**Background**
Surveyors and farm advisers map several square kilometres in a day, often from sites with no runway. Multicopters land too soon, and launched aeroplanes need open ground to come down on. We are a specialist maker selling through dealers, who train the users and do the repairs. We need an electric fixed-wing survey drone that takes off and lands vertically.

**Goals**
- Carry 2 kg of payload.
- Fly for 3 hours with the standard camera.
- Hover for up to 3 minutes per flight at full mass.
- Survey at no more than 100 km/h, so that the pictures stay sharp and overlap.
- Be rigged by one person in 15 minutes with hand tools.
- Let a dealer change the camera, speed controllers and power electronics without opening a bonded joint.

**Constraints**
- Volume: 120 a year.
- Cost: no more than 7,500 euros at the factory without the camera, and no more than 20,000 euros of tooling before the first delivery.
- Take-off mass: at most 15 kg.
- Span: at most 2.8 m, for a 3 m landing pad. No packed piece longer than 1.4 m, for an estate car.
- Loads: turns and gusts to 3 g, and touchdown at a sink of 1 m/s with the rotors already cut.
- Environment: 0 to 35 °C, full sun, dust, dew and drizzle.
- Supply: our dealers' chargers and ground equipment are built for 44.4 V.
- Standard camera: 450 g, body 76 × 62 × 40 mm, lens 52 mm across and 32 mm long, four M3 threads at 62 × 50 mm. It looks straight down and must be protected from grit at landing.

The designer's answer:

**What three hours asks for**

I plan on 12.0 kg with the camera, and so on 13.5 kg, or 132 N, with 2 kg of payload. Four 432 mm rotors need 1.27 kW of ideal power to hold that up. At half that efficiency they draw 2.5 kW, or 57 A at 44.4 V. Two 22.2 V, 30 Ah packs in series hold 1,332 Wh, so a pure multicopter would stay up for half an hour. The craft must cruise on a wing.

**Separate rotors for lift and cruise**

Tilting the lift rotors would save a motor. But a lift propeller has 147 mm of pitch, and at 24 m/s it must turn at 9,800 rpm before it pulls at all. Its motor reaches 10,650 rpm unloaded. A coarser propeller would cost hover power, and the tilt would add mechanisms. I use four fixed lift rotors and one pusher with 254 mm of pitch, which breaks even at 5,700 rpm. The price is that the lift drives ride along idle in cruise.

The pusher sits at the tail and leaves the nose to the packs. Its axis is 219 mm above the ground, so a 15-inch propeller clears it by 28 mm. One fin points down and is the third leg. The stabiliser sits on top of the tail and unbolts.

**Wing area against survey speed**

The wing has 0.44 m². At 13.5 kg and a lift coefficient of 1.25 it stalls at 20 m/s. Cruise at 1.2 times that is 24 m/s, or 86 km/h.

The span is 2.5 m. Going to 2.8 m would cut induced drag by a fifth, from 2.4 to 1.9 N. That saves about 12 W of thrust power, too little to reach three hours, and it lengthens the lever of the lift on the wing roots.

**Fitting the rotors round the wing**

The rotors stand at 348 mm to each side and 340 mm fore and aft. Seen from above, the rear discs clear the trailing edge by 13 mm. An 18-inch propeller would leave less than 1 mm, so I stay at 17 inches.

Each motor is rated for 75 N, and the four give over twice the full weight. At 240 rpm/V and 36 A a motor makes 1.43 N m, against a peak of 1.6. Hover takes about 0.7 N m at the front rotors, against 0.8 rated. With nearly empty packs I expect a thrust margin of 1.4, still to be tested.

**Booms that bolt under the wing**

Each boom is a 24 × 1 mm tube of 7075 aluminium inside a formed fairing. Full thrust at both ends bends it with 21 N m between its bolts. At the 12 mm lead hole there, that makes about 90 MPa. Carbon would save about 55 g a boom. I choose aluminium because it takes the 3 mm cross pins that lock the milled motor mounts and collars, and a simple drilling jig.

Two M4 bolts pull each boom up against nylon hard points. Lift thrust presses the joint together. The bolts clamp through flanged aluminium bushes, so that creep in the nylon can't loosen them.

**Wings that slide off**

Each wing slides on two carbon tubes, 18 × 15 and 8 × 4 mm. They run 358 mm out from the centre, through the front and rear hard points of the boom. At 1 g half the lift, 66 N, acts about 0.46 m outside the root and gives 30 N m. On the large tube's 296 mm³ that is 103 MPa, or 310 MPa at 3 g. One screw locks each wing.

**Shells for 120 craft a year**

Each craft has 13 thin shells. Laminates would be stiffer and lighter, but each would hold a mould for hours and need skilled hands. Injection moulds for skins over a metre long would use up the tooling budget. I vacuum-form polycarbonate over routed plugs, trim it on a router and paint it white. This asks for draft, an open shape and a seam, which glass tape mostly laps from inside.

Polycarbonate expands more than the plywood under it. With 54 millionths per kelvin of difference, 2.3 GPa and 30 K, the held skin sees 3.7 MPa. A 0.9 mm panel 47 mm wide buckles at about 5.5 MPa. Ribs and four extra webs therefore keep every wing panel within 47 mm.

Frames, ribs and webs are laser-cut birch plywood, 3 mm thick, which needs no tools. The frame that carries the legs is 7075 sheet, and the wings' root ribs are 6061. Wing tips, fairings, bezels and blocks with odd curves are printed in nylon. The control surfaces are routed from cedar.

**Moving the surfaces**

At 100 km/h the pressure is 473 Pa. On an aileron of 0.020 m² and 38 mm mean chord, with a moment coefficient of 0.5, that gives 0.18 N m. I rate each surface at 0.3 N m. Five equal servos, on 5.3 V and with linkages geared 1.2 to 1, reach 0.79 N m at peak. Each servo lies in a nylon frame between two ribs, under a cover with four screws.

**Landing with the rotors cut**

At 13.5 kg and 1 m/s the craft brings 6.8 J, and its weight adds 6.6 J over 50 mm. Two legs that reach 330 N each over 50 mm absorb 16.5 J. One bent leaf of 4 mm 7075 does this. It sees 424 MPa at the ends of its mounting bars and yields at about 390 N a side.

**Heat and current**

Two 40 A controllers sit on a finned plate in each boom's belly. At 3 per cent loss they make 38 W. Three minutes warm 150 g of aluminium and controllers by about 50 K, even if the fins shed nothing. The cruise controller's plate lies in the airstream under the fuselage.

A 150 A fuse protects the packs. Supply and return run aft as a pair, to keep their field off the compass. Power and signals cross the wing roots in blind-mate plugs. The boom plugs hang on loose leads and are pushed home by hand. The left one is coded differently, because a swapped boom would turn its rotors the wrong way.

**Building and servicing it**

The plywood frame is slotted together and bonded into the left fuselage half, and the right half closes over it. Each wing is built up on its lower skin. Packs go in before the wings, so that their weight steadies the craft while one wing is on.

The camera comes out downward on its own hatch after four screws, and looks through a glass window. Once the packs, the avionics tray, the camera and the cruise controller's plate are out, the power board slides out on a drawer. Every controller plate unscrews from below. With the propellers left on, there are nine screws to do in the field: two for the wings, four for the booms, two for the stabiliser and one for the hatch.

**Check against the brief**

- Payload 2 kg: met in lift, at over twice the weight on full packs; the 1.4 times expected on nearly empty ones is unproven. The camera dampers under 2 kg are to be tested.
- Endurance 3 h: missed. After three minutes of hover it would need a cruise at 408 W. I estimate 470 W, which gives about 2.6 h with the packs run empty, so without a reserve. Camera flights need larger packs that also store more per kilogram: with 1.5 kg more at the present 256 Wh/kg, three hours at 13.5 kg would use up all 1,716 Wh, if cruise power grows with weight. Their capacity with a reserve, the room for them, and the balance with more weight in the nose have to be worked out.
- Hover 3 min: not yet shown. The controllers reach up to 85 °C if they start at 35 °C. Their maker's limit, and what the sun adds before take-off, have to be set against that.
- Survey speed: 86 km/h at full mass, to be tested.
- Take-off mass: 13.5 kg estimated, to be weighed. Larger packs may add about 1.4 kg if they are to fly with 2 kg of payload.
- Span: met, 2.50 m. Longest packed piece: met, the fuselage with its motor at 1.26 m.
- 3 g: the large joiner tube sees 310 MPa, and its supplier must still state its bending strength. The bonded wing needs a load test, and before it a buckling sum for the upper skins with lift added to the heat.
- Sink of 1 m/s: the bow holds by calculation if both legs touch together, at 330 N a side against 390 N. A touchdown on one leg first has to be worked out. The fin has no spring, so it and the bonds round the leg frame need a drop test.
- Rigging in 15 minutes: to be tested.
- Dealer service: met, if each speed controller is changed together with the plate that it is bonded to.
- Cold, sun, dust, dew and drizzle: to be tested. At 0 °C the packs give less, which their new size must allow for. The hatch has a seal and the belly has drains, but the vents and motors are open.
- 44.4 V: met in flight, by two packs of 22.2 V in series, but not yet on the charger. The dealers' chargers would put twice its voltage on a single pack, so each craft needs a charging lead that joins both in series, which isn't in the model yet. It must have a socket for each pack, so that with one left empty no current flows. Standard camera: it fits, behind glass, with 2 mm round its body in an 80 × 66 mm opening. A clear view into the corners of the picture is to be tested.
- Cost and tooling: not costed, which must be done before release. Formed shells, laser-cut plywood and printed nylon serve them.

The weak spots are endurance, the skins' modest margin against buckling, and the fuse. All five motors at full throttle could draw 189 A, so the 150 A fuse relies on such peaks being short. If it blows, all motors and servos stop. The same happens if the packs' own protection trips, so its current limit must be had from their maker. To keep the peaks short, the autopilot is to read the total current at the power board and throttle the pusher back above 140 A, if need be to nothing, as the four lift motors alone take 144 A. This function has still to be set up. Hover at full mass takes 57 A and leaves the pusher its full 45 A; when the lift motors pull harder, going over to cruise may take longer.

The model that follows doesn't yet have the larger packs. They must be settled before we release it.

design.py (build123d, millimetres) builds the pieces and their assembly, and ends with product, the parts list, where each made piece names the folder of its shop programs. Its other words: bodies: what moves as one, the first standing still; joins: how the copies of a body hold; joints: a tree, each at 0 in the pose drawn; loops: pins that close a linkage; cables: drawn only; order: each copy with the way it comes from, and how far; show: about six seconds of the product at work; yearly: how many are made in a year; spec: the ratings, loads, sizes and flows of such a product; drives: what moves each axis; tools: tool points with their payload; balances: it walks, flies, swims or balances. Part 1 of 4:

FILE: design.py
"""Lift-plus-cruise VTOL survey drone. x: to the right wing tip, y: to the nose, z: up; the origin is on the floor under the middle of the four rotors."""
import math
from bisect import bisect
from functools import cache
from itertools import accumulate
from typing import NamedTuple

from build123d import *


# ---------------------------------------------------------------- sizes
BOND, PAINT_T = 0.15, 0.08  # glue line; primer and paint
PLY = 3
LEAD_IN = 0.5
SKIRT = 3  # a formed shell's tool reaches this far past the parting
DRAFT = 3
HULL_WALL, WING_WALL, STAB_WALL, BOOM_WALL = 1.2, 0.9, 0.9, 0.9
SEAM = 0.09  # half the glue line between two half shells
TAPE_W, TAPE_T, TAPE_GAP = 20, 0.3, 0.1  # glass tape laps the inside of each seam; cured on the first half, it is a ledge for the second

# Fuselage: y, belly, back, half width, fullness of the section
NOSE_Y, TAIL_Y = 446, -720
HULL_ROWS = ((400, 135, 233, 48, 2.2), (330, 111, 256, 68, 2.4), (220, 97, 271, 78, 2.4), (100, 91, 277, 80, 2.4), (-20, 89, 276, 79, 2.4), (-130, 101, 269, 72, 2.4),
             (-240, 128, 260, 59, 2.4), (-350, 153, 251, 46, 2.4), (-470, 170, 245, 36, 2.6), (-600, 184, 244, 29, 3.3), (TAIL_Y, 192, 246, 27, 4.5), (-740, 193, 246, 27, 4.5))
HATCH_Y, HATCH_Z, HATCH_TILT, HATCH_GAP, HATCH_CORNER = -108, 240, 1.5, 0.6, 1.6
HATCH_SCREW_Y, HATCH_POST_D, HATCH_POST_H = 28, 8, 34.6  # in the hatch's own frame
NUT_PAD_D, TEE_NUT_D = 20, 5.5  # DIN 1624 M4 x 6
SILL_WIDTH, SILL_BEAM, SILL_FRONT, TONGUE_LAP = 9, 40, 480, 5
SEAL, SEAL_INSET, SEAL_Y, SEAL_GAP = (4, 2), 3.2, 13, 1.4  # a sponge strip on the sill, which the hatch's frame squeezes by 30 per cent
GUTTER_Y = -117.5  # a wall on the sill: what leaks through the hatch's rear joint runs out at the sides
SADDLE_Y, SADDLE_Z, SADDLE_HALF = -598, 238, 18  # the stabiliser's seat
WINDOW_Y, GLASS_D, GLASS_Z, GLASS_T, PRINT_WALL, NOTCH_R = 0, 50, 96, 2, 1.6, 5.5
CAMERA_BAY_Z, CAMERA_BAY_L, CAMERA_WAY, CAMERA_BAY_SCREWS, CAMERA_BAY_GRIP = 104, 92, (80, 66), (36, 76), 7  # the camera comes out through the belly on its own hatch
CRUISE_BAY_Y, CRUISE_BAY_Z, CRUISE_BAY_TILT, CRUISE_BAY_L, CRUISE_WAY = -190, 121, 14, 96, (36, 66)  # the cruise controller's plate lies in the belly's airstream
CRUISE_COOLER, CRUISE_COOLER_PITCH, BEZEL_LAP, BEZEL_T, BEZEL_H = (44, 84, 2), 76, 5, 2.5, 7.5
ANTENNA_Y, ANTENNA_LENGTH, ANTENNA_LEAN, SMA_HOLE = -306, 146, 4.5, 6.5
PUCK_Y, PUCK, PUCK_LEAN, GROMMET_Y, GROMMET_HOLE = -148, (30, 38, 14), 4.3, -177, 6
PITOT_X, PITOT_Y, PITOT_HOLE = -12, 318, 6.2
SWITCH_Y, SWITCH_Z, SWITCH_HOLE = -145, 205, 7.2  # the arming switch, on the left side
VENT_X, VENT_D, VENT_YS = 16, 8, (335, 349, 363, -275, -290, -305)  # inlets and outlets in the belly
DRAIN_D, DRAIN_YS = 3, (60, -58)

# Sections of wing, stabiliser and fin: per cent of the chord from the nose, and of height; straight from the last point to the trailing edge
WING_UPPER = ((0, 0), (0.5, 1.35), (2, 2.9), (5, 4.75), (10, 6.7), (18, 8.5), (28, 9.55), (38, 9.7), (48, 9.15), (58, 7.95), (68, 6.3))
WING_LOWER = ((0, 0), (0.5, -1.15), (2, -2.15), (5, -3.05), (10, -3.65), (18, -3.9), (30, -3.55))
TAIL_SIDE = ((0, 0), (0.5, 1.25), (2, 2.4), (5, 3.55), (10, 4.7), (18, 5.6), (30, 6), (42, 5.8), (55, 4.95))
FIN_FULLNESS = 1.4  # the fin is thicker, for its servo

# Wing, in its own frame
HALF_SPAN, WING_Z, INCIDENCE = 1250, 133, 2.9
ROOT_X, TIP_X, ROOT_NOSE, TIP_NOSE, ROOT_CHORD, TIP_CHORD = 96, 1206, 106, 55, 228, 128
ROOT_GAP, WING_EDGE = 0.3, 0.6  # the upper skin ends in a blunt edge
WINGLET_ROWS = ((TIP_X + BOND, 0, TIP_NOSE, TIP_CHORD, 1), (1217, 2, 53, 127, 0.98), (1228, 8, 47, 122, 0.92), (1239, 18, 36, 112, 0.8), (HALF_SPAN, 33, 19, 96, 0.55))  # x, rise, nose, chord, thickness
WINGLET_SPIGOT = 10
FAIRING_ROWS = ((ROOT_X - ROOT_GAP, 0, 0, 1), (88, 1, 1, 1.03), (80, 3, 4, 1.13), (72, 8, 9, 1.33), (60, 14, 18, 1.6), (44, 18, 30, 1.8))  # x, more nose, more tail, thickness
SPAR_AT, CAP_W, CAP_T = 38, 8, 1  # per cent of the chord; carbon caps
NOSE_LAP = 10  # a printed strip laps the leading edge's seam between root and boom, and tape from there on
MAIN_TUBE, REAR_TUBE = (44, 5.8, 18, 1.5), (-39, 5.2, 8, 2)  # y, z, diameter, wall
SLEEVE_PLAY, SLEEVE_WALL = 0.1, 0.7
PIN_Y, PIN_Z, PIN_D, PIN_OUT, PIN_NOSE, PIN_FLANGE, LOCK_X, LOCK_SEAT = 9, 7, 10, 15, 1.5, (14, 2), 89, 21.5
ROOT_PLUG_Y, ROOT_PLUG_Z = -13, 5.5
PLUG, TAIL_PLUG = (24, 10, 11), (16, 7, 7)  # length, width, height of each half
BLOCK_W, BUSH_D, BUSH_FLANGE, BOSS_D = 20, 9, (13, 1.5), 14  # hard points; each bolt clamps its block under a bush's flange
BUSH_SHORT = 0.1  # a bush bottoms once its block is squeezed by this much, so the nylon can't creep loose

# Stabiliser and fin
STAB_Z, STAB_MIDDLE, STAB_TIP, STAB_NOSE, STAB_TIP_NOSE, STAB_CHORD, STAB_TIP_CHORD = 249, 74, 423, -594, -622, 126, 61
STAB_SPAR_Y, STAB_CAP_END, STAB_TAPE_END, STAB_PLUG_Y, STAB_LEAD = -627.5, 300, 350, -645, (-649, -2.8)  # beyond the tape the spar backs the seam
STAB_BOLTS = ((-611, 256), (-690, 253.5))  # y and the height of the head's seat
STAB_SEAT, STAB_PLUG_Z, PLUG_PLAY = 238.4, 240.5, 1.5  # the top of the saddle's inserts; a plug on a loose lead has room all round
FIN_TOP, FIN_NOSE, FIN_TOP_NOSE, FIN_CHORD, FIN_TOP_CHORD, SHOE_H = 210, -640, -582, 62, 139, 10

# Control surfaces: span and y of the hinge at both ends; the hinge points' places along the span, two of them beside the horn
AILERON_LINE, AILERON_HINGES, AILERON_RANGE = ((664, -46), (1204, -49)), (690, 726, 955, 1180), (-22, 28)
ELEVATOR_LINE, ELEVATOR_HINGES, ELEVATOR_RANGE = ((76, -687), (STAB_TIP, -659)), (98, 134, 230, 320), (-25, 25)
RUDDER_LINE, RUDDER_HINGES, RUDDER_RANGE = ((11.5, -676), (149, -676)), (30, 110, 132), (-25, 25)
HINGE_COVER, ELEVATOR_COVER, HINGE_GAP, HINGE_D, HINGE_SHANK, END_GAP, NOSE_BEVEL, EDGE_T = 2, 1.5, 0.8, 2.5, 8, 1.5, 31, 0.8
FORK_SHANK, HINGE_BLOCK = 10, (10, 4.5, 6)  # the fixed shank is bedded in the spar and in a block behind it
HORN_R, HORN_T, HORN_FOOT, HORN_SEAT = 21, 2, (-24, -6), 1.2

# Servo and its frame: x along the output shaft, which is at the origin; the cover lies toward -z
SERVO_H, SERVO_L, SERVO_T, SERVO_FRONT, EAR_X, EAR_T, EAR_L = 27, 28.5, 13, 7.25, -6, 2, 3.5
ARM_R, ARM_X, ARM_T, BALL_D, BALL_OUT, STUD_L, LINK_L, LINK_BORE, ROD_L = 17, 4.1, 3, 4.3, 4, 4, 13, 9.2, 22
FRAME_X, FRAME_Y, FRAME_FLOOR, COVER_T = (-33, 13), (-27, 13), 0.9, 1
COVER_SCREWS = tuple((x, y) for x in (-30, -12) for y in (-24.2, 10.2))
ARM_SLOT = (2.9, 6, 21)  # x, width, length
SERVO_PLAY, SERVO_PLUG, SERVO_PLUG_X = 0.25, (3.4, 18, 8), -30.8  # the plug lies beside the case, under the cover
SERVO_LEAD_YS, SERVO_LEAD_Z, SERVO_LEAD_HOLE = (6.2, -19.5), 2, 5  # where the lead passes the rib, and where it enters the case

# Booms: y, half width, height above or below the axis, fullness
BOOM_X, BOOM_Z, ROTOR_Y, BOOM_END = 348, 103, 340, 395
POD_TOP = ((380, 14, 10.5, 3), (364, 24, 12.9, 4.5), (340, 29, 13.1, 5), (316, 25, 13.1, 4.5), (292, 17, 13.1, 2.8), (266, 13.6, 13.1, 2.4))
POD_BOTTOM = ((380, 14, 7, 2.2), (364, 24, 10.5, 2.4), (340, 29, 13.5, 2.6), (316, 25, 14, 3), (292, 17, 13.3, 2.5), (266, 13.6, 13.1, 2.4))
PYLON_TOP = ((225, 13.6, 13.1, 2.4), (185, 15, 13.1, 2.4), (140, 19, 14, 2.4), (108, 19, 20, 3), (80, 19, 23.2, 4), (-15, 19, 23.2, 4), (-62, 17, 23.2, 4), (-100, 14, 21, 2.8), (-135, 13.6, 13.1, 2.4))
PYLON_BOTTOM = ((225, 13.6, 13.1, 2.4), (185, 15, 18, 2.6), (140, 19, 29, 6), (108, 19, 29, 6), (80, 19, 29, 6), (-15, 19, 29, 6), (-62, 17, 17.5, 2.6), (-100, 14, 13.3, 2.4), (-135, 13.6, 13.1, 2.4))
BOOM_BOLTS, BOOM_SEAT = ((80, 148.5), (-55, 142)), 126.5  # y and the height of the head's seat
TUBE_D, TUBE_WALL, TUBE_HOLE_YS = 24, 1, (152, -28)
COLLAR_D, COLLAR_BORE, COLLAR_L, COLLAR_NECK, COLLAR_SPOT = 28, 24.2, 12, 18, (9.1, 2.1)  # a bush's foot pilots in the neck
CROSS_PIN, MOUNT_PIN_Y = 3, 38  # spring pins clock and lock the collars and motor mounts on the tube
BOOM_PLUG_Y, BOOM_WELL, BOOM_TAPE = -9, 40, (-80, 170, 6)  # the opening for the boom's plug and its leads; ends and lap of the pylon's seam tapes
MOUNT_R, MOUNT_T, MOUNT_TOP, MOUNT_BOTTOM, MOUNT_WALL, MOUNT_END, SPIGOT_L, SPIGOT_BORE, MOUNT_BORE, POD_ACCESS = 17, 4, 13.5, -11.2, 15, 26, 20, 17, 17, 32
PHASE_R, PHASE_SLOT, PHASE_SLEEVE = 21, (12, 5), (0.5, 8, 0.05)  # the phases rise through a slot in the mount into a window of the motor's base; wall, length and play of the slot's lining
LIFT_ESC, LIFT_ESC_YS, COOLER, COOLER_Y, COOLER_Z, COOLER_PLAY = (23, 62, 9), (95, 29), (24, 152, 1.5), 62, 74, 0.4  # the cooling plate is a cover in the boom's belly
COOLER_PITCH, COOLER_BLOCK = 142, (12, 6.5)  # its two screws; length and height of their blocks
COOLER_FINS, COOLER_FIN, COOLER_RAKE = 4, (1.2, 18), 45

# Ribs: close together where the skins bear the boom's torque, and a pair flanks each hard point and each servo
BLOCK_BAY, SERVO_BAY = BLOCK_W + PLY + 2 * BOND, FRAME_X[1] - FRAME_X[0] + PLY + 2 * BOND
AILERON_RIB, ELEVATOR_RIB, RUDDER_RIB = 668.5, 76.5, 89.5
RIB_XS = (ROOT_X + PLY / 2, 158, 220, 278, BOOM_X - BLOCK_BAY / 2, BOOM_X + BLOCK_BAY / 2, 510, AILERON_RIB, AILERON_RIB + SERVO_BAY, 880, 1040)
STAB_RIB_XS, FIN_RIB_ZS = (ELEVATOR_RIB, ELEVATOR_RIB + SERVO_BAY, 270), (RUDDER_RIB, RUDDER_RIB + SERVO_BAY)
SPAR_SPAN = (ROOT_X + PLY + 0.2, TIP_X - WINGLET_SPIGOT - 0.5)
# no panel is over 47 wide, so between its bonded edges it bears 5.5 MPa or more, and 30 K of warming gives 3.7. Per cent of the chord, and both ends
WEBS = ((17, *SPAR_SPAN), (58, ROOT_X + PLUG[2] + 6, RIB_XS[7] - PLY / 2 - 0.2), (58, RIB_XS[8] + PLY / 2 + 0.2, SPAR_SPAN[1]), (78, SPAR_SPAN[0], AILERON_LINE[0][0] - END_GAP - 0.5))
WEB_NOTCH = 4

# Motors and propellers
LIFT_D, LIFT_PCD, LIFT_SEAT, LIFT_HUB_T, PROP_SCREW_PITCH, PROP_PILOT, PROP_PLATE = 56, 25, 33, 5, 12, 4, (22, 2)
LIFT_PROP, PUSHER_PROP = (432, 147), (381, 254)  # diameter and pitch: 17 x 5.8 and 15 x 10 inches
BLADE_ROWS = ((0.04, 15, 24), (0.1, 17, 18), (0.2, 33, 9), (0.3, 42, 7), (0.45, 39, 6), (0.62, 32, 6), (0.8, 23, 6), (0.94, 15, 7), (1, 8, 10))  # share of the radius, chord, per cent thick
ROTORS = {"front right rotor": (1, 1, 103), "front left rotor": (-1, 1, 82), "rear right rotor": (1, -1, 34), "rear left rotor": (-1, -1, 89)}  # side, end, parked angle
PUSHER_Z, PUSHER_D, PUSHER_PCD, PUSHER_SEAT, PUSHER_HUB_T, PUSHER_SHAFT, PUSHER_ANGLE = 219, 48, 30, 53, 9, 90, 0
CROSS_T, CROSS_PITCH, CROSS_ARM, CROSS_HUB, FIREWALL_T, FIREWALL_OPENING, FIREWALL_PROUD, TAIL_BLOCK_Y = 3, 38, 11, 22, 8, 39, 0.3, -590
PUSHER_PHASE_R = 16.5

# Frames and equipment in the fuselage
NOSE_FRAME_Y, LEG_FRAME_Y, MAIN_FRAME_Y, REAR_FRAME_Y, AFT_FRAME_Y, TAIL_FRAME_Y = 286, 141.5, 69.5, -66.5, -246, -440
SIDE_X, SIDE_Z, SIDE_TAB, FRAME_RIM, TAB_W, LEG_FRAME_TOP = 55.5, (121, 166), (136, 156), 10, 30, 172
PACK, PACK_Y, TRAY_Z, TRAY_HALF, STRAP_YS, STRAP_W, STRAP_T = (84, 210, 64), 178, 122, 44, (118, 238), 20, 1.2
QS8, QS8_X, QS8_Z, QS8_PITCH, LEAD_NOTCH = (14, 24, 26), 54, 192, 13, (22, 160)  # the packs' plugs in the nose bay; half width and floor of their leads' notch
FUSE, FUSE_Z, LINK_X = (66, 22, 20), 146, 51  # in the link between the packs
LEAD_HOLE, SENSOR_HOLE, PHASE_HOLE, SERVO_HOLE, AFT_HOLE = 12, (-52, 214), (-14, 205), (6, 218), (0, 147)  # ways through the frames and the booms' tubes
CROSSING, FEED_WAY, FEED_HOLE = (58, 161), (57, 196), 16  # plus crosses the nose beside the link, and runs aft with minus as a pair
FEED_PLUG_AT, XT90, XT90_PITCH, WING_BRANCH_AT, CRUISE_BRANCH_AT = (-26, 187), (10, 20, 21), 11, (31.5, -55, 188.5), (-27.5, -150, 144)  # the plugs of the power board's leads
DECK_Z, CAMERA, CAMERA_Z, LENS, CAMERA_SCREWS, BOBBIN, PLATE_T = 124, (76, 62, 40), 136, (52, 32), (62, 50), (8, 10), 2
POST_X, POST_YS, POST_H, AVIONICS = 46.5, (61, -58), 80, (104, 130)
AUTOPILOT, GEL_PAD, GEL_PITCH = (44, 84, 16), (14, 14, 3), (26, 64)
RADIO, RADIO_AT, RECEIVER, RECEIVER_AT, AIRSPEED, AIRSPEED_AT, CAMERA_LEAD = (24, 50, 11), (-37, -14), (18, 36, 7), (37, -24), (18, 22, 10), (-35, 213), (-34, 46)
POWER_DECK_Z, BOARD, BOARD_Y, BOARD_HOLES, BOARD_POST = 162, (84, 90, 1.6), -120, (72, 82), 6
DRAWER_HALF, DRAWER_WAY, DECK_BLOCK, DECK_SCREW_PITCH = 42, (44, 151, 202), (60, 12, 19), 44  # unplugged, the power deck slides forward and lifts out of the battery bay
DECK_NOTCH = (-17, -172)  # the cruise controller's leads go down behind this corner
BOARD_PADS = {"battery": ((-6.5, 36), (6.5, 36)), "right wing": ((34, 17), (34, 6)), "left wing": ((-34, 17), (-34, 6)),
              "cruise": ((-33, -29), (-22, -29)), "regulator": ((22, -40), (28, -40)), "camera": ((-8, -40), (-2, -40))}  # plus, then minus
BOARD_WIRE_HOLES, BOARD_PLUG = {"battery": 5.2, "right wing": 3.75, "left wing": 3.75, "cruise": 3.75, "regulator": 1.6, "camera": 1.6}, (10, -40)
CRUISE_ESC, REGULATOR, REGULATOR_AT, CAMERA_SUPPLY, CAMERA_SUPPLY_AT = (32, 62, 16), (33, 55, 13), (24, -207), (18, 36, 10), (-5, -200)
BOW_TOP, BOW_T, BOW_W, BOW_TIP_W, BOW_FLAT, BOW_R, BOW_SLOPE, FOOT_D = 90.5, 4, 52, 20, 28, 40, 24, 20
LEG_BAR, BOW_SCREW_PITCH, BAR_BOLT_PITCH, BAR_BOLT_Z, TRAY_WAIST = (60, 8, 20), 24, 44, 14.5, 32  # two bars flank the leg frame and carry the bow


# ---------------------------------------------------------------- lines of the airframe
def tan(degrees):
    return math.tan(math.radians(degrees))


def solve(f, a, b):
    """Where f changes its sign between a and b."""
    rising = f(a) < 0
    for _ in range(32):
        mid = (a + b) / 2
        a, b = (mid, b) if (f(mid) < 0) == rising else (a, mid)
    return mid


def smooth(xs, vs, x):
    """The value at x of a fair curve through the points, which never overshoots them."""
    hs = [b - a for a, b in zip(xs, xs[1:])]
    rates = [(b - a) / h for a, b, h in zip(vs, vs[1:], hs)]
    slopes = [rates[0], *(3 * (g + h) / ((2 * h + g) / p + (h + 2 * g) / q) if p * q > 0 else 0 for p, q, g, h in zip(rates, rates[1:], hs, hs[1:])), rates[-1]]
    k = min(max(bisect(xs, x) - 1, 0), len(hs) - 1)
    t, h = (x - xs[k]) / hs[k], hs[k]
    return (1 + 2 * t) * (1 - t) ** 2 * vs[k] + t * (1 - t) ** 2 * h * slopes[k] + t * t * (3 - 2 * t) * vs[k + 1] + t * t * (t - 1) * h * slopes[k + 1]


class Hull(NamedTuple):
    """Half of a streamlined body along y. Rows: y, both edges along the parting, height over the parting, fullness."""
    front: float
    back: float
    closed: bool
    rows: tuple
    across: tuple
    out: tuple
    step: float
    draft: float

    @cache
    def station(self, y, depth):
        front, back = self.front - depth, self.back + depth
        rows = [(v, lo + depth, hi - depth, high - depth, n) for v, lo, hi, high, n in self.rows]
        middle = (rows[0][1] + rows[0][2]) / 2
        rows = [(front, middle, middle, 0, 2), *rows] + [(back, middle, middle, 0, 2)] * self.closed
        along = lambda v: math.sqrt(max(front - v, 0)) - (math.sqrt(max(v - back, 0)) if self.closed else 0)
        return [smooth([along(r[0]) for r in rows], [r[k] for r in rows], along(y)) for k in range(1, 5)]

    def point(self, y, turn, depth=0):
        """The point at y, depth under the paint; turn runs from 0 at one edge to 180 at the other."""
        lo, hi, high, n = self.station(y, depth)
        c, s = math.cos(math.radians(turn)), abs(math.sin(math.radians(turn)))
        r = (abs(c) ** n + s ** n) ** (-1 / n)
        rise = (high + SKIRT) * r * s
        return Vector(0, y, 0) + Vector(self.across) * ((lo + hi) / 2 + ((hi - lo) / 2 - rise * tan(self.draft)) * r * c) + Vector(self.out) * (rise - SKIRT)

    def section(self, y, depth, foot):
        """The curve of a cross-section, from foot above the parting, or from the skirt's edge."""
        start = 0 if foot is None else solve(lambda t: self.point(y, t, depth).dot(Vector(self.out)) - foot, 0, 90)
        step = (180 - 2 * start) / 20
        points = [self.point(y, start + step * k, depth) for k in range(21)]
        ways = [(self.point(y, t + step / 100, depth) - self.point(y, t, depth)) * 100 for t in (start, 180 - start - step / 100)]
        return Edge.make_spline(points, ways, parameters=list(range(21)), scale=False)

    @cache
    def solid(self, depth=0, foot=None):
        front, back = self.front - depth, self.back + depth * self.closed
        ends = list(accumulate((0.4, 0.9, 1.6, 2.5, 3.6, 5, 7, 9)))
        first, last = front - ends[-1], back + ends[-1] * self.closed
        count = round((first - last) / self.step)
        ys = [front - d for d in ends[:-1]] + [first + (last - first) * (k / count) ** (1 if self.closed else 1.3) for k in range(count + 1)] + [back + d for d in ends[-2::-1]] * self.closed
        return Solid.make_loft([Wire([curve := self.section(y, depth, foot), Edge.make_line(curve @ 1, curve @ 0)]) for y in ys])


HULL = Hull(NOSE_Y, HULL_ROWS[-1][0], False, HULL_ROWS, (0, 0, 1), (1, 0, 0), 36, DRAFT / 2)
BOOM_TOP, BOOM_BOTTOM = (Hull(BOOM_END, -BOOM_END, True, tuple((y, -w, w, h, n) for y, w, h, n in (*pod, *pylon, *((-r[0], *r[1:]) for r in pod[::-1]))), (1, 0, 0), (0, 0, way), 13, DRAFT)
                         for pod, pylon, way in ((POD_TOP, PYLON_TOP, 1), (POD_BOTTOM, PYLON_BOTTOM, -1)))
INSIDE = HULL_WALL + BOND


def hull_z(y, x=0, top=True, depth=0):
    """The height of the fuselage's back or belly."""
    return HULL.point(y, solve(lambda t: HULL.point(y, t, depth).X - x, 0 if top else 180, 90), depth).Z


def hull_x(y, z, depth=0):
    """The fuselage's half width."""
    return HULL.point(y, solve(lambda t: HULL.point(y, t, depth).Z - z, 0, 180), depth).X


def hull_section(y, depth):
    """The fuselage's whole cross-section, as (x, z)."""
    half = across(y).to_local_coords(HULL.section(y, depth, 0))
    return facing_up(Face(Wire([half, half.mirror(Plane.YZ)])))


def facing_up(face):
    return face if face.normal_at().Z > 0 else -face


def across(y):
    """The plane across the fuselage at y, with x and z as its axes."""
    return Plane.XZ.offset(-y)


@cache
def foil_curve(table):
    """A section's points with their directions and running lengths, for a chord of 100."""
    points = [Vector(-s, h) for s, h in table]
    runs = [0, *accumulate((b - a).length for a, b in zip(points, points[1:]))]
    ends = [Vector(0, math.copysign(1, table[1][1])), (Vector(-100, 0) - points[-1]).normalized()]
    curve = Edge.make_spline(points, ends, parameters=runs, scale=False)
    return points, [ends[0], *(curve.tangent_at(p) for p in points[1:-1]), ends[1]], runs


def foil_side(table, nose, chord, depth=0):
    """The curved front of one side as (y, z), depth under the paint, and the direction of the straight behind it."""
    points, ways, runs = foil_curve(table)
    side = math.copysign(1, table[1][1])
    spots = [Vector(nose, 0) + p * (chord / 100) + Vector(-w.Y, w.X) * (side * depth) for p, w in zip(points, ways)]
    return Edge.make_spline(spots, [ways[0] * ((spots[1] - spots[0]).length / runs[1]), ways[-1] * (chord / 100)], parameters=runs, scale=False), ways[-1]


def scaled(table, factor):
    return tuple((s, h * factor) for s, h in table)


def lines(*points):
    return [Edge.make_line(a, b) for a, b in zip(points, points[1:])]


def foil(upper, lower, nose, chord, depth=0, edge=0):
    """A whole section as (y, z); edge is the thickness of a blunt trailing edge."""
    (top, a), (bottom, b) = foil_side(upper, nose, chord, depth), foil_side(lower, nose, chord, depth)
    p, q = top @ 1, bottom @ 1
    tail = p + a * ((q - p).cross(b).Z / a.cross(b).Z)
    return facing_up(Face(Wire([top, *lines(p, *((tail + Vector(0, edge / 2), tail - Vector(0, edge / 2)) if edge else (tail,)), q), bottom])))


class Panel(NamedTuple):
    """A straight-tapered wing in its own frame: x along the span, y forward, z = 0 on the chords."""
    span: tuple
    nose: tuple
    chord: tuple
    tables: dict
    wall: float
    place: Location
    edge: float = 0

    def at(self, x):
        k = max(abs(x) - self.span[0], 0) / (self.span[1] - self.span[0])
        return self.nose[0] + (self.nose[1] - self.nose[0]) * k, self.chord[0] + (self.chord[1] - self.chord[0]) * k

    def tail(self, x):
        return self.at(x)[0] - self.at(x)[1]

    def slope(self, side):
        s, h = self.tables[side][-1]
        return h / (100 - s)

    def height(self, x, y, side, depth=0):
        curve, way = foil_side(self.tables[side], *self.at(x), depth)
        end = curve @ 1
        return end.Y + (y - end.X) * way.Y / way.X if y <= end.X else (curve @ solve(lambda t: (curve @ t).X - y, 0, 1)).Y

    def section(self, x, depth=0, edge=0):
        return foil(self.tables[1], self.tables[-1], *self.at(x), depth, edge)

    def core(self, x):
        """What fits between the skins."""
        return self.section(x, self.wall + BOND)

    def aft(self, x, side):
        """The direction of a skin behind its curved front."""
        return (Vector(self.tail(x), self.edge * (side > 0)) - foil_side(self.tables[side], *self.at(x))[0] @ 1).normalized()

    def half(self, x, side, depth=0, skirt=0):
        """One side of the section, down to the chord or to a skirt beyond it."""
        curve, way = foil_side(self.tables[side], *self.at(x), depth)[0], self.aft(x, side)
        tail = curve @ 1 + way * ((-side * skirt - (curve @ 1).Y) / way.Y)
        foot = [curve @ 0 + Vector(skirt * tan(DRAFT), -side * skirt)] if skirt else []
        return Face(Wire([curve, *lines(curve @ 1, tail, *foot, curve @ 0)]))

    def skin(self, x, side):
        (outer, _), (inner, _), way = *(foil_side(self.tables[side], *self.at(x), depth) for depth in (0, self.wall)), self.aft(x, side)
        blunt = [Vector(self.tail(x), self.edge)] if self.edge and side > 0 else []
        tails = [*blunt, Vector(self.tail(x), 0), inner @ 1 - way * ((inner @ 1).Y / way.Y)]
        return Face(Wire([outer, *lines(outer @ 1, *tails, inner @ 1), inner, *lines(inner @ 0, outer @ 0)]))


def along_span(sections, ruled=True):
    """A solid through (x, section) pairs."""
    return Solid.make_loft([(Plane.YZ.offset(x) * face).outer_wire() for x, face in sections], ruled)


WING = Panel((ROOT_X, TIP_X), (ROOT_NOSE, TIP_NOSE), (ROOT_CHORD, TIP_CHORD), {1: WING_UPPER, -1: WING_LOWER}, WING_WALL, Pos(0, 0, WING_Z) * Rot(INCIDENCE, 0, 0), WING_EDGE)
STAB = Panel((STAB_MIDDLE, STAB_TIP), (STAB_NOSE, STAB_TIP_NOSE), (STAB_CHORD, STAB_TIP_CHORD), {s: scaled(TAIL_SIDE, s) for s in (1, -1)}, STAB_WALL, Pos(0, 0, STAB_Z))
FIN = Panel((0, FIN_TOP), (FIN_NOSE, FIN_TOP_NOSE), (FIN_CHORD, FIN_TOP_CHORD), {s: scaled(TAIL_SIDE, s * FIN_FULLNESS) for s in (1, -1)}, HULL_WALL, Rot(0, -90, 0))
HATCH = Pos(0, HATCH_Y, HATCH_Z) * Rot(-HATCH_TILT, 0, 0)
BOOM = Pos(BOOM_X, 0, BOOM_Z)


def spot(place, x=0, y=0, z=0):
    """A point of a frame, in the frame that this lies in."""
    return (place * Pos(x, y, z)).position


def way(place, x=0, y=0, z=0):
    return spot(place, x, y, z) - place.position


def flip(place):
    """The same place on the left side."""
    (x, y, z), (a, b, c) = place.position, place.orientation
    return Location((-x, y, z), (a, -b, -c))


def both(*places, turn=Location()):
    """The places on the right, then those on the left; turn makes the piece its own mirror image."""
    return [*places, *(flip(p) * turn for p in places)]


class Control(NamedTuple):
    """A control surface on its panel, hinged under the upper skin and worked by a servo on the other side."""
    panel: Panel
    line: tuple
    hinges: tuple
    servo: Location
    cover: float = HINGE_COVER

    @property
    def drop(self):
        return self.panel.wall + self.cover

    @property
    def frame(self):
        """x along the hinge, z square to the upper face."""
        slope, (x0, _), (x1, _) = self.panel.slope(1), *self.line
        up = Vector(slope * (self.panel.tail(x1) - self.panel.tail(x0)) / (x1 - x0), -slope, 1).normalized()
        a, b = (Vector(x, y, slope * (y - self.panel.tail(x)) - self.drop / up.Z) for x, y in self.line)
        return Plane(a, b - a, up).location

    def run(self, x):
        """How far along the hinge a place of the span lies."""
        return (x - self.line[0][0]) / way(self.frame, x=1).X

    def face(self, side, depth=0):
        """The plane of the upper or lower face, in the hinge's frame."""
        (x0, _), (x1, _) = self.line
        a, b, c = (spot(self.frame.inverse(), x, self.panel.tail(x) + y, self.panel.slope(side) * y - side * depth) for x, y in ((x0, 0), (x1, 0), (x0, 10)))
        return Plane(a, b - a, (b - a).cross(c - a))

    def level(self, side, x, y, depth=0):
        plane = self.face(side, depth)
        return plane.origin.Z - ((x - plane.origin.X) * plane.z_dir.X + (y - plane.origin.Y) * plane.z_dir.Y) / plane.z_dir.Z

    def edge(self, side, x, ahead=HINGE_GAP):
        """y and z where a skin meets the plane that lies so far ahead of the hinge."""
        a, b = (spot(self.frame, run, ahead, self.level(side, run, ahead)) for run in (0, 100))
        p = a + (b - a) * ((x - a.X) / (b.X - a.X))
        return p.Y, p.Z

    def ahead(self, x):
        """All that lies ahead of the hinge spar, as (y, z)."""
        a, b = (Vector(*self.edge(side, x, HINGE_GAP + PLY + BOND)) for side in (1, -1))
        a, b = a + (a - b), b + (b - a)
        return outline((a.X, a.Y), (b.X, b.Y), (b.X + 300, -40), (a.X + 300, 40), (a.X + 20, 40))

    @property
    def arm_ball(self):
        return self.servo * Pos(ARM_X + BALL_OUT, 0, -ARM_R)

    @property
    def horn(self):
        """The horn's place in the hinge's frame: it stands in line with the servo's arm."""
        run = solve(lambda run: spot(self.frame, run, 0, -HORN_R).X - self.arm_ball.position.X, 0, 500) - BALL_OUT - HORN_T / 2
        span = way(self.frame.inverse(), x=1)
        return Pos(round(run, 1), 0) * Rot(0, 0, round(math.degrees(math.atan2(span.Y, span.X)), 1))

    @property
    def horn_ball(self):
        return self.frame * self.horn * Pos(HORN_T / 2 + BALL_OUT, 0, -HORN_R)


def servo_bay(rib_x, y, z, tilt=0):
    """A servo's place, with its frame bonded to the outer face of a rib."""
    return Pos(rib_x + PLY / 2 + BOND - FRAME_X[0], y, z) * Rot(tilt, 0, 0)


AILERON = Control(WING, AILERON_LINE, AILERON_HINGES, servo_bay(AILERON_RIB, -6, 1.4, -INCIDENCE))
ELEVATOR = Control(STAB, ELEVATOR_LINE, ELEVATOR_HINGES, servo_bay(ELEVATOR_RIB, -645, -3.9), ELEVATOR_COVER)
RUDDER = Control(FIN, RUDDER_LINE, RUDDER_HINGES, servo_bay(RUDDER_RIB, -638.5, -2.3))
UP = (Align.CENTER, Align.CENTER, Align.MIN)
DOWN = (Align.CENTER, Align.CENTER, Align.MAX)


def upright(panel, x, y, z):
    """A plane that is level in the product, in a panel's frame."""
    return Plane(panel.place.inverse() * Pos(x, y, z))


def mirrored(part):
    with BuildPart() as p:
        add(part)
        mirror(about=Plane.YZ, mode=Mode.REPLACE)
    return p.part


def turned(*profile):
    """A body of revolution about z through (radius, z) points."""
    with BuildPart() as p:
        with BuildSketch(Plane.XZ):
            with BuildLine():
                Polyline(*profile, close=True)
            make_face()
        revolve(axis=Axis.Z)
    return p.part


def outline(*points):
    """A flat face with these corners."""
    area = sum(a[0] * b[1] - a[1] * b[0] for a, b in zip(points, points[1:] + points[:1]))
    return Face(Wire.make_polygon(points if area > 0 else points[::-1]))


def between(x0, x1, y0, y1):
    return outline((x0, y0), (x1, y0), (x1, y1), (x0, y1))


# ---------------------------------------------------------------- openings that the router cuts in the shells
def rounded(face, radius):
    return face.fillet_2d(radius, face.vertices())


def disc(x, y, d):
    return Pos(x, y) * Face(Wire.make_circle(d / 2))


def opening(x, y, width, height, corner):
    return rounded(between(x - width / 2, x + width / 2, y - height / 2, y + height / 2), corner)


def sleeve_d(tube):
    return tube[2] + SLEEVE_PLAY + 2 * SLEEVE_WALL


def hatch_opening():
    """As (y, z)."""
    return Pos(HATCH_Y, HATCH_Z) * Rot(0, 0, -HATCH_TILT) * rounded(between(0, 600, 0, 100), HATCH_CORNER)


class Bay(NamedTuple):
    """An opening in the belly: its seat, with z inward, its length, the way through its bezel, and the places of its screws."""
    seat: Location
    length: float
    way: tuple
    screws: list

    def notch(self, more=0):
        """As (y, z)."""
        _, y, z = self.seat.position
        return Pos(y, z) * Rot(0, 0, self.seat.orientation.X) * rounded(between(-self.length / 2 - more, self.length / 2 + more, -40, 0), NOTCH_R)

    def ends(self, more):
        return [spot(self.seat, y=end * (self.length / 2 + more)).Y for end in (1, -1)]


CAMERA_BAY = Bay(Pos(0, WINDOW_Y, CAMERA_BAY_Z), CAMERA_BAY_L, CAMERA_WAY, list(GridLocations(*CAMERA_BAY_SCREWS, 2, 2)))
CRUISE_BAY = Bay(Pos(0, CRUISE_BAY_Y, CRUISE_BAY_Z) * Rot(-CRUISE_BAY_TILT, 0, 0), CRUISE_BAY_L, CRUISE_WAY, list(GridLocations(0, CRUISE_COOLER_PITCH, 1, 2)))


def hull_notches():
    """The stabiliser's seat, the way for the leg bars, and the two bays, as (y, z)."""
    half, top = PLY / 2 + LEG_BAR[1] + 2, round(hull_z(LEG_FRAME_Y, LEG_BAR[0] / 2, False, HULL_WALL) + 2, 1)
    plain = (between(TAIL_Y - 30, SADDLE_Y, SADDLE_Z, SADDLE_Z + 40), between(LEG_FRAME_Y - half, LEG_FRAME_Y + half, BOW_TOP - 30, top))
    return [*(rounded(face, NOTCH_R) for face in plain), CAMERA_BAY.notch(), CRUISE_BAY.notch()]


def hull_holes():
    """For the sleeves and the wing's leads, as (y, z)."""
    wing = lambda y, z: tuple(spot(WING.place, 0, y, z))[1:]
    lead_y, lead_z = wing(ROOT_PLUG_Y, ROOT_PLUG_Z)
    return [*(disc(*wing(*tube[:2]), sleeve_d(tube) + 2 * BOND) for tube in (MAIN_TUBE, REAR_TUBE)), rounded(between(lead_y - 14, lead_y + 12, lead_z - 7, lead_z + 13), 5)]


def cut_out(control, side):
    """Where a control surface lies, as (x, y)."""
    x0, x1 = control.line[0][0] - END_GAP, control.line[1][0] + END_GAP
    x0, x1 = (x0 - 20, x1) if control is RUDDER else (x0, x1 + 20)
    (y0, _), (y1, _) = control.edge(side, x0), control.edge(side, x1)
    return rounded(outline((x0, y0), (x1, y1), (x1, y1 - 80), (x0, y0 - 80)), 1.6)


def servo_opening(control):
    x, y, _ = spot(control.servo, 0, 0, -SERVO_T / 2)
    return rounded(between(x + FRAME_X[0] - 0.3, x + FRAME_X[1] + 0.3, y + FRAME_Y[0] - 0.4, y + FRAME_Y[1] + 0.4), 2)


def skin_holes(panel, side):
    """Openings for the blocks' bosses, and for bushes, plugs and servos, as (x, y)."""
    x, bolts = (BOOM_X, BOOM_BOLTS) if panel is WING else (0, STAB_BOLTS)
    under = lambda y: spot(panel.place.inverse(), x, y, spot(panel.place, x, y, panel.height(x, y, side)).Z).Y
    boss = lambda y: disc(x, y, BOSS_D + 1) if side > 0 else opening(x, y, COLLAR_NECK + 1, BOSS_D + 1, 3.5) if panel is WING else disc(x, y, BUSH_D + 0.8)
    holes = [boss(under(y)) for y, _ in bolts]
    if side < 0:
        (length, width, _), y = (PLUG, under(BOOM_PLUG_Y)) if panel is WING else (TAIL_PLUG, STAB_PLUG_Y)
        holes.append(rounded(between(x - width / 2 - 0.7, x + width / 2 + 0.7, y - length / 2 - 0.7, y + length / 2 + 0.7), 1.6))
        holes += [servo_opening(AILERON)] if panel is WING else [servo_opening(ELEVATOR), servo_opening(ELEVATOR).mirror(Plane.YZ)]
    return holes


def hull_drillings(side):
    """Place, outward direction and diameter of the holes that are drilled in a jig."""
    def square(x, y, top):
        a, b, c = (Vector(u, v, hull_z(v, u, top)) for u, v in ((x, y), (x + 0.5, y), (x, y + 0.5)))
        return a, (b - a).cross(c - a).normalized() * (1 if top else -1)
    holes = [(*square(VENT_X, y, False), d) for d, ys in ((VENT_D, VENT_YS), (DRAIN_D, DRAIN_YS)) for y in ys]
    holes += [(place.position, way(place, z=1), d) for place, d in ((ANTENNA, SMA_HOLE), (GROMMET, GROMMET_HOLE))]
    left_only = [(PITOT.position, Vector(0, 0, -1), PITOT_HOLE), (SWITCH.position, way(SWITCH, z=1), SWITCH_HOLE)]
    return [(Vector(side * p.X, p.Y, p.Z), Vector(side * n.X, n.Y, n.Z), d) for p, n, d in holes] + left_only * (side < 0)


def left_flank(y, z):
    """A place on the fuselage's left side, with x forward and z outward."""
    a, b, c = (Vector(-hull_x(u, v), u, v) for u, v in ((y, z), (y + 0.5, z), (y, z - 0.5)))
    return Plane(a, b - a, (b - a).cross(c - a)).location


def mount_outline(grow=0):
    """A lift motor's mount from above; its spigot points along +y."""
    r, half = MOUNT_R + grow, TUBE_D / 2 + grow
    corner = Vector(half, MOUNT_END + grow)
    touch = math.atan2(corner.Y, corner.X) - math.acos(r / corner.length)
    a = Vector(r * math.cos(touch), r * math.sin(touch))
    return Face(Wire([Edge.make_three_point_arc(Vector(-a.X, a.Y), Vector(0, -r), a), *lines(a, corner, Vector(-corner.X, corner.Y), Vector(-a.X, a.Y))]))


def boom_holes(side):
    """As (x, y)."""
    if side < 0:
        return [*(disc(0, end * ROTOR_Y, POD_ACCESS) for end in (1, -1)), opening(0, COOLER_Y, COOLER[0] + 2 * COOLER_PLAY, COOLER[1] + 3, 1.6)]
    pod = mount_outline(0.7)
    pod = pod.fillet_2d(1.6, pod.vertices().sort_by(Axis.Y)[-2:])
    half = PLUG[1] / 2 + 2 * PLUG_PLAY
    return [*(Rot(0, 0, turn) * Pos(0, -ROTOR_Y) * pod for turn in (0, 180)), *(opening(0, y, COLLAR_NECK + 1.2, COLLAR_L + 1.2, 1.6) for y, _ in BOOM_BOLTS),
            rounded(between(-half, half, BOOM_PLUG_Y - PLUG[0] / 2 - 2 * PLUG_PLAY, BOOM_WELL), 3)]


ANTENNA = Pos(0, ANTENNA_Y, hull_z(ANTENNA_Y)) * Rot(ANTENNA_LEAN, 0, 0)
GROMMET = Pos(0, GROMMET_Y, hull_z(GROMMET_Y)) * Rot(ANTENNA_LEAN, 0, 0)
PUCK_SEAT = Pos(0, PUCK_Y, hull_z(PUCK_Y)) * Rot(PUCK_LEAN, 0, 0)
SWITCH = left_flank(SWITCH_Y, SWITCH_Z)
PITOT = Pos(PITOT_X, PITOT_Y, hull_z(PITOT_Y, abs(PITOT_X), False))


# ---------------------------------------------------------------- formed shells
def fin_half(depth, skirt, low):
    """The fin's right half, in the product's frame."""
    return FIN.place * along_span([(x, FIN.half(x, -1, depth, skirt)) for x in (low, FIN_TOP)])


@cache
def hull_shell():
    """The right half as formed, with the openings that both halves have."""
    with BuildPart() as p:
        add(HULL.solid(0, SEAM))
        add(fin_half(0, 0, SHOE_H).split(Plane.YZ.offset(SEAM)))
        add(HULL.solid(HULL_WALL), mode=Mode.SUBTRACT)
        add(fin_half(HULL_WALL, SKIRT, 0), mode=Mode.SUBTRACT)
        split(bisect_by=across(TAIL_Y), keep=Keep.BOTTOM)
        for face in (hatch_opening(), *hull_notches(), *hull_holes()):
            extrude(Plane.YZ * face, amount=100, both=True, mode=Mode.SUBTRACT)
        extrude(FIN.place * cut_out(RUDDER, -1), amount=15, both=True, mode=Mode.SUBTRACT)
    return p.part


def fuselage_half(side):
    with BuildPart() as p:
        add(hull_shell())
        if side > 0:
            extrude(FIN.place * servo_opening(RUDDER), amount=15, both=True, mode=Mode.SUBTRACT)
        else:
            mirror(about=Plane.YZ, mode=Mode.REPLACE)
        for at, out, d in hull_drillings(side):
            with Locations(Plane(at, z_dir=out)):
                Cylinder(d / 2, 8, mode=Mode.SUBTRACT)
    return p.part


def make_fuselage_right():
    return fuselage_half(1)


def make_fuselage_left():
    return fuselage_half(-1)


def with_mirror_image(half):
    return half.fuse(half.mirror(Plane.YZ), glue=True)


def make_hatch():
    with BuildPart() as half:
        add(HATCH.inverse() * HULL.solid(0, 0))
        add(HATCH.inverse() * HULL.solid(HULL_WALL), mode=Mode.SUBTRACT)
        with Locations((-10, HATCH_GAP, HATCH_GAP)):
            Box(100, 600, 100, align=Align.MIN, mode=Mode.INTERSECT)
    with BuildPart() as p:
        add(with_mirror_image(half.part))
        with Locations((0, HATCH_SCREW_Y)):
            Cylinder(HATCH_POST_D / 2 + 0.1, 60, align=UP, mode=Mode.SUBTRACT)
    return p.part


def skin_stations(panel):
    return panel.span if panel is WING else (-STAB_TIP, -STAB_MIDDLE, STAB_MIDDLE, STAB_TIP)


def skin_notches(panel, side):
    return [cut_out(AILERON, side)] if panel is WING else [cut_out(ELEVATOR, side), cut_out(ELEVATOR, side).mirror(Plane.YZ)]


@cache
def skin(panel_name, side):
    panel = {"wing": WING, "stabiliser": STAB}[panel_name]
    with BuildPart() as p:
        loft([Plane.YZ.offset(x) * panel.skin(x, side) for x in skin_stations(panel)], ruled=True)
        split(bisect_by=Plane.XY.offset(side * SEAM), keep=Keep.TOP if side > 0 else Keep.BOTTOM)
        for face in skin_notches(panel, side) + skin_holes(panel, side):
            extrude(face, amount=40, both=True, mode=Mode.SUBTRACT)
    return p.part


def make_upper_skin_right():
    return skin("wing", 1)


def make_lower_skin_right():
    return skin("wing", -1)


def make_upper_skin_left():
    return mirrored(skin("wing", 1))


def make_lower_skin_left():
    return mirrored(skin("wing", -1))


def make_stabiliser_upper_skin():
    return skin("stabiliser", 1)


def make_stabiliser_lower_skin():
    return skin("stabiliser", -1)


def boom_shell(hull, side):
    with BuildPart() as p:
        add(hull.solid(0, SEAM))
        add(hull.solid(BOOM_WALL, SEAM), mode=Mode.SUBTRACT)
        for face in boom_holes(side):
            extrude(face, amount=40, both=True, mode=Mode.SUBTRACT)
    return p.part


def make_boom_top():
    return boom_shell(BOOM_TOP, 1)


def make_boom_bottom():
    return boom_shell(BOOM_BOTTOM, -1)


# ---------------------------------------------------------------- seam tapes, as laid
TAPE_BACK = TAPE_GAP + TAPE_T


@cache
def hull_tapes():
    """From the nose's dome along the belly, between the openings; the last lies under the back."""
    gaps = [between(*sorted(bay.ends(BEZEL_LAP + 1)), 0, 160) for bay in (CAMERA_BAY, CRUISE_BAY)]
    gaps += [between(LEG_FRAME_Y - 14, LEG_FRAME_Y + 14, 0, 160), between(TAIL_Y - 30, TAIL_BLOCK_Y + 6, 0, 300), between(GUTTER_Y - PLY, NOSE_Y, 180, 300), between(NOSE_Y - 14, NOSE_Y, 0, 300)]
    with BuildPart() as half:
        add(HULL.solid(HULL_WALL + TAPE_GAP, 0))
        split(bisect_by=Plane.YZ.offset(TAPE_W / 2), keep=Keep.BOTTOM)
        add(HULL.solid(HULL_WALL + TAPE_BACK), mode=Mode.SUBTRACT)
        for face in gaps:
            extrude(Plane.YZ * face, amount=20, both=True, mode=Mode.SUBTRACT)
    return sorted(half.solids(), key=lambda tape: (tape.center().Z > PUSHER_Z, -tape.center().Y))


def make_hull_tape(k):
    with BuildPart() as p:
        add(with_mirror_image(hull_tapes()[k]))
        with Locations(ANTENNA, GROMMET, PITOT):
            Cylinder(5, 8, mode=Mode.SUBTRACT)
    return p.part


def nose_tape(panel, xs):
    """It laps a leading edge's seam, through these places of the span."""
    def section(x):
        nose, edges = panel.at(x)[0], []
        for side in (1, -1):
            curve = foil_side(panel.tables[side], *panel.at(x), panel.wall + TAPE_GAP)[0]
            end = solve(lambda t: (curve @ t).X - nose + NOSE_LAP - 1, 0, 1)
            outer = [curve @ (end * (k / 8) ** 1.3) for k in range(9)]
            a, b = outer[0], outer[-1]
            inner = [Vector(p.X - TAPE_T * (p.X - b.X) / (a.X - b.X), p.Y - TAPE_T * p.Y / abs(b.Y)) for p in outer]
            edges += [*(Edge.make_spline(points, parameters=list(range(9))) for points in (outer, inner)), Edge.make_line(b, inner[-1])]
        return Face(Wire(edges))
    with BuildPart() as p:
        loft([Plane.YZ.offset(x) * section(x) for x in xs], ruled=True)
    return p.part


@cache
def make_wing_tape_right():
    return nose_tape(WING, (RIB_XS[5] + PLY / 2 + 0.5, SPAR_SPAN[1]))


def make_wing_tape_left():
    return mirrored(make_wing_tape_right())


def make_stabiliser_tape():
    return nose_tape(STAB, (SADDLE_HALF + 0.5, STAB_MIDDLE, STAB_TAPE_END))


def make_fin_tape():
    return nose_tape(FIN, (2 * SHOE_H, math.floor(hull_z(TAIL_BLOCK_Y, 0, False)) - 2))


@cache
def make_boom_tape_right():
    """Along the pylon; further out the tube backs the seam."""
    y0, y1, lap = BOOM_TAPE

    def section(y):
        wall = lambda hull, z, depth: hull.point(y, solve(lambda t: hull.point(y, t, depth).dot(Vector(hull.out)) - z, 0, 90), depth)
        outer, inner = ([wall(BOOM_TOP, lap, depth), wall(BOOM_TOP, 0, depth), wall(BOOM_BOTTOM, lap, depth)] for depth in (BOOM_WALL + TAPE_GAP, BOOM_WALL + TAPE_BACK))
        return across(y) * outline(*((p.X, p.Z) for p in (*outer, *inner[::-1])))
    with BuildPart() as p:
        loft([section(y0 + (y1 - y0) * k / 20) for k in range(21)])
    return p.part


def make_boom_tape_left():
    return mirrored(make_boom_tape_right())

# ---------------------------------------------------------------- printed tips and fairings
@cache
def make_winglet_right():
    def section(rise, nose, chord, thick, depth=0):
        return Pos(0, rise) * foil(scaled(WING_UPPER, thick), scaled(WING_LOWER, thick), nose, chord, depth, EDGE_T)
    spigot_end = AILERON.edge(-1, TIP_X, HINGE_GAP + PLY)[0] + 1
    with BuildPart() as p:
        loft([Plane.YZ.offset(x) * section(*row) for x, *row in WINGLET_ROWS])
        with BuildSketch(Plane.YZ.offset(TIP_X - WINGLET_SPIGOT)):
            add(WING.core(TIP_X))
            add(between(spigot_end, 200, -50, 50), mode=Mode.INTERSECT)
        extrude(amount=WINGLET_SPIGOT + 1)
        with BuildSketch(Plane.YZ.offset(TIP_X - WINGLET_SPIGOT)) as pocket:
            add(WING.section(TIP_X, 2.4))
            add(between(spigot_end + 2, TIP_NOSE - 10, -50, 50), mode=Mode.INTERSECT)
        extrude(amount=WINGLET_SPIGOT + 7, mode=Mode.SUBTRACT)
    return p.part


def make_winglet_left():
    return mirrored(make_winglet_right())


def plug_outline(size, grow=0):
    """Two corners are cut off, so that the halves mate one way only."""
    a, b, c = size[0] / 2 + grow, size[1] / 2 + grow, size[1] / 5
    return outline((-a, -b), (a - c, -b), (a, c - b), (a, b - c), (a - c, b), (-a, b))


@cache
def make_root_fairing_right():
    face_x = ROOT_X - ROOT_GAP
    with BuildPart() as p:
        loft([Plane.YZ.offset(x) * foil(scaled(WING_UPPER, thick), scaled(WING_LOWER, thick), ROOT_NOSE + nose, ROOT_CHORD + nose + tail, 0, EDGE_T) for x, nose, tail, thick in FAIRING_ROWS])
        with BuildSketch(Plane.YZ.offset(face_x - 2.5)):
            add(WING.section(ROOT_X, 1.6))
            add(between(-90, ROOT_NOSE - 8, -50, 50), mode=Mode.INTERSECT)
            for tube in (MAIN_TUBE, REAR_TUBE):
                add(between(tube[0] - sleeve_d(tube) / 2 - 2, tube[0] + sleeve_d(tube) / 2 + 2, -50, 50), mode=Mode.SUBTRACT)
        extrude(amount=-60, mode=Mode.SUBTRACT)
        with BuildSketch(Plane.YZ.offset(face_x - 1)):
            add(WING.section(ROOT_X, 1))
            add(between(REAR_TUBE[0], PIN_Y + PIN_D / 2 + 3, -50, 50), mode=Mode.INTERSECT)
        extrude(amount=1 - PLUG[2])
        add(WING.place.inverse() * HULL.solid(-BOND), mode=Mode.SUBTRACT)
        with BuildSketch(Plane.YZ.offset(face_x)):
            for tube in (MAIN_TUBE, REAR_TUBE):
                add(disc(*tube[:2], sleeve_d(tube) + 2 * BOND))
            add(disc(PIN_Y, PIN_Z, PIN_D + 0.3))
            add(Pos(ROOT_PLUG_Y, ROOT_PLUG_Z) * plug_outline(PLUG, BOND))
        extrude(amount=-60, mode=Mode.SUBTRACT)
        with Locations(Plane.YZ.offset(face_x) * Pos(PIN_Y, PIN_Z)):
            Cone(PIN_D / 2, PIN_D / 2 + 0.8, 0.8, align=DOWN, mode=Mode.SUBTRACT)
        with Locations((LOCK_X, PIN_Y, LOCK_SEAT)):
            Cylinder(4, 10, align=UP, mode=Mode.SUBTRACT)
            Cylinder(2.25, LOCK_SEAT - PIN_Z, align=DOWN, mode=Mode.SUBTRACT)
    return p.part


def make_root_fairing_left():
    return mirrored(make_root_fairing_right())


def make_fin_shoe():
    """The foot of the fin, in the fin's frame."""
    with BuildPart() as p:
        loft([Plane.YZ.offset(x) * FIN.section(x, 0, EDGE_T) for x in (0, SHOE_H - 0.2)])
        with BuildSketch(Plane.YZ.offset(SHOE_H - 1)):
            add(FIN.core(SHOE_H))
            add(between(RUDDER_LINE[0][1] + HINGE_GAP + PLY + 1.5, 0, -50, 50), mode=Mode.INTERSECT)
        extrude(amount=9)
    return p.part


def surface_plan(control):
    """The corners of the upper face, in the hinge's frame."""
    back = control.frame.inverse()
    corners = [(x, y) for x, _ in control.line for y in (control.edge(1, x, -HINGE_GAP)[0], control.panel.tail(x))]
    a, b, c, d = (spot(back, x, y, control.panel.slope(1) * (y - control.panel.tail(x))) for x, y in corners)
    return [(v.X, v.Y) for v in (a, b, d, c)]


def control_surface(control):
    with BuildPart() as p:
        with BuildSketch(Plane.XY.offset(control.drop)):
            add(outline(*surface_plan(control)))
        extrude(amount=-20)
        split(bisect_by=control.face(-1, -EDGE_T))
        split(bisect_by=Plane((0, -HINGE_GAP, 0), z_dir=(0, -1, tan(NOSE_BEVEL))))
        with BuildSketch(Plane.XY.offset(HORN_SEAT)):
            with Locations(control.horn * Pos(0, sum(HORN_FOOT) / 2)):
                SlotCenterToCenter(HORN_FOOT[1] - HORN_FOOT[0], HORN_T + 0.2, rotation=90)
        extrude(amount=-20, mode=Mode.SUBTRACT)
        with Locations(*(Plane((control.run(x), 0, 0), z_dir=(0, -1, 0)) for x in control.hinges)):
            Cylinder(HINGE_D / 2 + 0.05, HINGE_SHANK + 0.5, align=UP, mode=Mode.SUBTRACT)
    return p.part


def make_aileron_right():
    return control_surface(AILERON)


def make_aileron_left():
    return mirrored(control_surface(AILERON))


def make_elevator_right():
    return control_surface(ELEVATOR)


def make_elevator_left():
    return mirrored(control_surface(ELEVATOR))


def make_rudder():
    return control_surface(RUDDER)


# ---------------------------------------------------------------- propellers, bought
def propeller(size, hand, hub_d, hub_t, bore, narrow=1):
    """Two blades along x; hand 1 turns anticlockwise about z and pulls toward +z."""
    radius, pitch = size[0] / 2, size[1]
    sections = []
    for share, chord, thick in BLADE_ROWS:
        r, chord = share * radius, chord * (narrow if share > 0.1 else 1)
        twist = math.degrees(math.atan2(pitch, 2 * math.pi * r)) * min(share / 0.27, 1) ** 2
        ahead = min(chord / 2, 9 + 2 * share)
        face = foil(scaled(WING_UPPER, thick / 13), scaled(WING_LOWER, thick / 13), ahead, chord, 0, 0.4)
        sections.append(Plane.YZ.offset(r) * Pos(0, hub_t * 0.42) * Rot(0, 0, twist) * face)
    blade = Solid.make_loft([s.outer_wire() for s in sections])
    blade = blade if hand > 0 else blade.mirror(Plane.XZ)
    with BuildPart() as p:
        Cylinder(hub_d / 2, hub_t, align=UP, rotation=(0, 0, 90))
        with PolarLocations(0, 2):
            add(blade)
        Hole(bore / 2)
    return p.part


def lift_propeller(hand):
    with BuildPart() as p:
        add(propeller(LIFT_PROP, hand, 24, LIFT_HUB_T, PROP_PILOT + 0.1))
        with GridLocations(PROP_SCREW_PITCH, 0, 2, 1):
            Hole(1.6)
    return p.part


def make_propeller_ccw():
    return lift_propeller(1)


def make_propeller_cw():
    return lift_propeller(-1)


def make_pusher_propeller():
    return propeller(PUSHER_PROP, -1, 22, PUSHER_HUB_T, 6.1, 0.7)


# ---------------------------------------------------------------- inside the wing, stabiliser and fin
def spar_y(x, at=SPAR_AT):
    return WING.at(x)[0] - WING.at(x)[1] * at / 100


def spar_z(x, side):
    """The inner face of a cap."""
    return WING.height(x, spar_y(x), side, WING_WALL + BOND + CAP_T)


def spar_middle(x):
    return (spar_z(x, 1) + spar_z(x, -1)) / 2


def cap_notches(x, wide=0.3):
    y = spar_y(x)
    return [between(y - CAP_W / 2 - wide, y + CAP_W / 2 + wide, spar_z(x, side) - side * 0.35, side * 40) for side in (1, -1)]


def web_z(x, at, side):
    """The upper or lower edge of a web; the upper skin's straight rises to its blunt edge."""
    straight = WING_UPPER[-1][0]
    rise = WING_EDGE * max(at - straight, 0) / (100 - straight) * (side > 0)
    return rise + side * min(side * WING.height(x, spar_y(x, at) + dy, side, WING_WALL + 0.1) for dy in (PLY / 2, -PLY / 2))


def web_notches(x, wide=0.2):
    """Where the webs pass under a rib or a block."""
    return [between(spar_y(x, at) - PLY / 2 - wide, spar_y(x, at) + PLY / 2 + wide, -40, web_z(x, at, -1) + WEB_NOTCH + 0.1) for at, x0, x1 in WEBS if x0 < x < x1]


def lightening(panel, x, y0, y1, rim):
    """A slot between two places of the chord, which leaves a rim under both skins."""
    ends = [(Vector(y, (panel.height(x, y, 1) + panel.height(x, y, -1)) / 2), panel.height(x, y, 1) - panel.height(x, y, -1) - 2 * (panel.wall + rim)) for y in (y0, y1)]
    (a, b), width = (p for p, _ in ends), min(w for _, w in ends)
    inward = (b - a).normalized() * (width / 2)
    return SlotArc(Edge.make_line(a + inward, b - inward), width, mode=Mode.PRIVATE)


def make_rib(k):
    x = RIB_XS[k]
    y, (nose, chord), (front, middle, _, rear) = spar_y(x), WING.at(x + PLY / 2), (spar_y(x, at) for at, *_ in WEBS)
    with BuildPart() as p:
        with BuildSketch():
            add(WING.core(x + PLY / 2))
            add(AILERON.ahead(x) if x > AILERON_LINE[0][0] else between(nose - chord + 20, nose, -40, 40), mode=Mode.INTERSECT)
            if k == 0:
                add([disc(PIN_Y, PIN_Z, PIN_D + 0.2), Pos(ROOT_PLUG_Y, ROOT_PLUG_Z) * plug_outline(PLUG, BOND)], mode=Mode.SUBTRACT)
                add([lightening(WING, x, front + 4, nose - NOSE_LAP - 2, 3.5), lightening(WING, x, rear + 4, REAR_TUBE[0] - 11, 3.5)], mode=Mode.SUBTRACT)
            else:
                add([*cap_notches(x), *web_notches(x), between(y - PLY / 2 - BOND, y + PLY / 2 + BOND, -40, spar_middle(x) + 0.1)], mode=Mode.SUBTRACT)
                add(lightening(WING, x, y - 7, middle + 5, 3), mode=Mode.SUBTRACT)
            if k not in (0, 4, 5):
                add(between(nose - NOSE_LAP - BOND, 200, -40, 40), mode=Mode.SUBTRACT)
            if x < BOOM_X:
                add([disc(*tube[:2], sleeve_d(tube) + 2 * BOND) for tube in (MAIN_TUBE, REAR_TUBE)], mode=Mode.SUBTRACT)
            elif x > BOOM_X + BLOCK_W:
                add(lightening(WING, x, y + 9, front - 5, 3.5), mode=Mode.SUBTRACT)
        extrude(amount=PLY / 2, both=True)
    return p.part
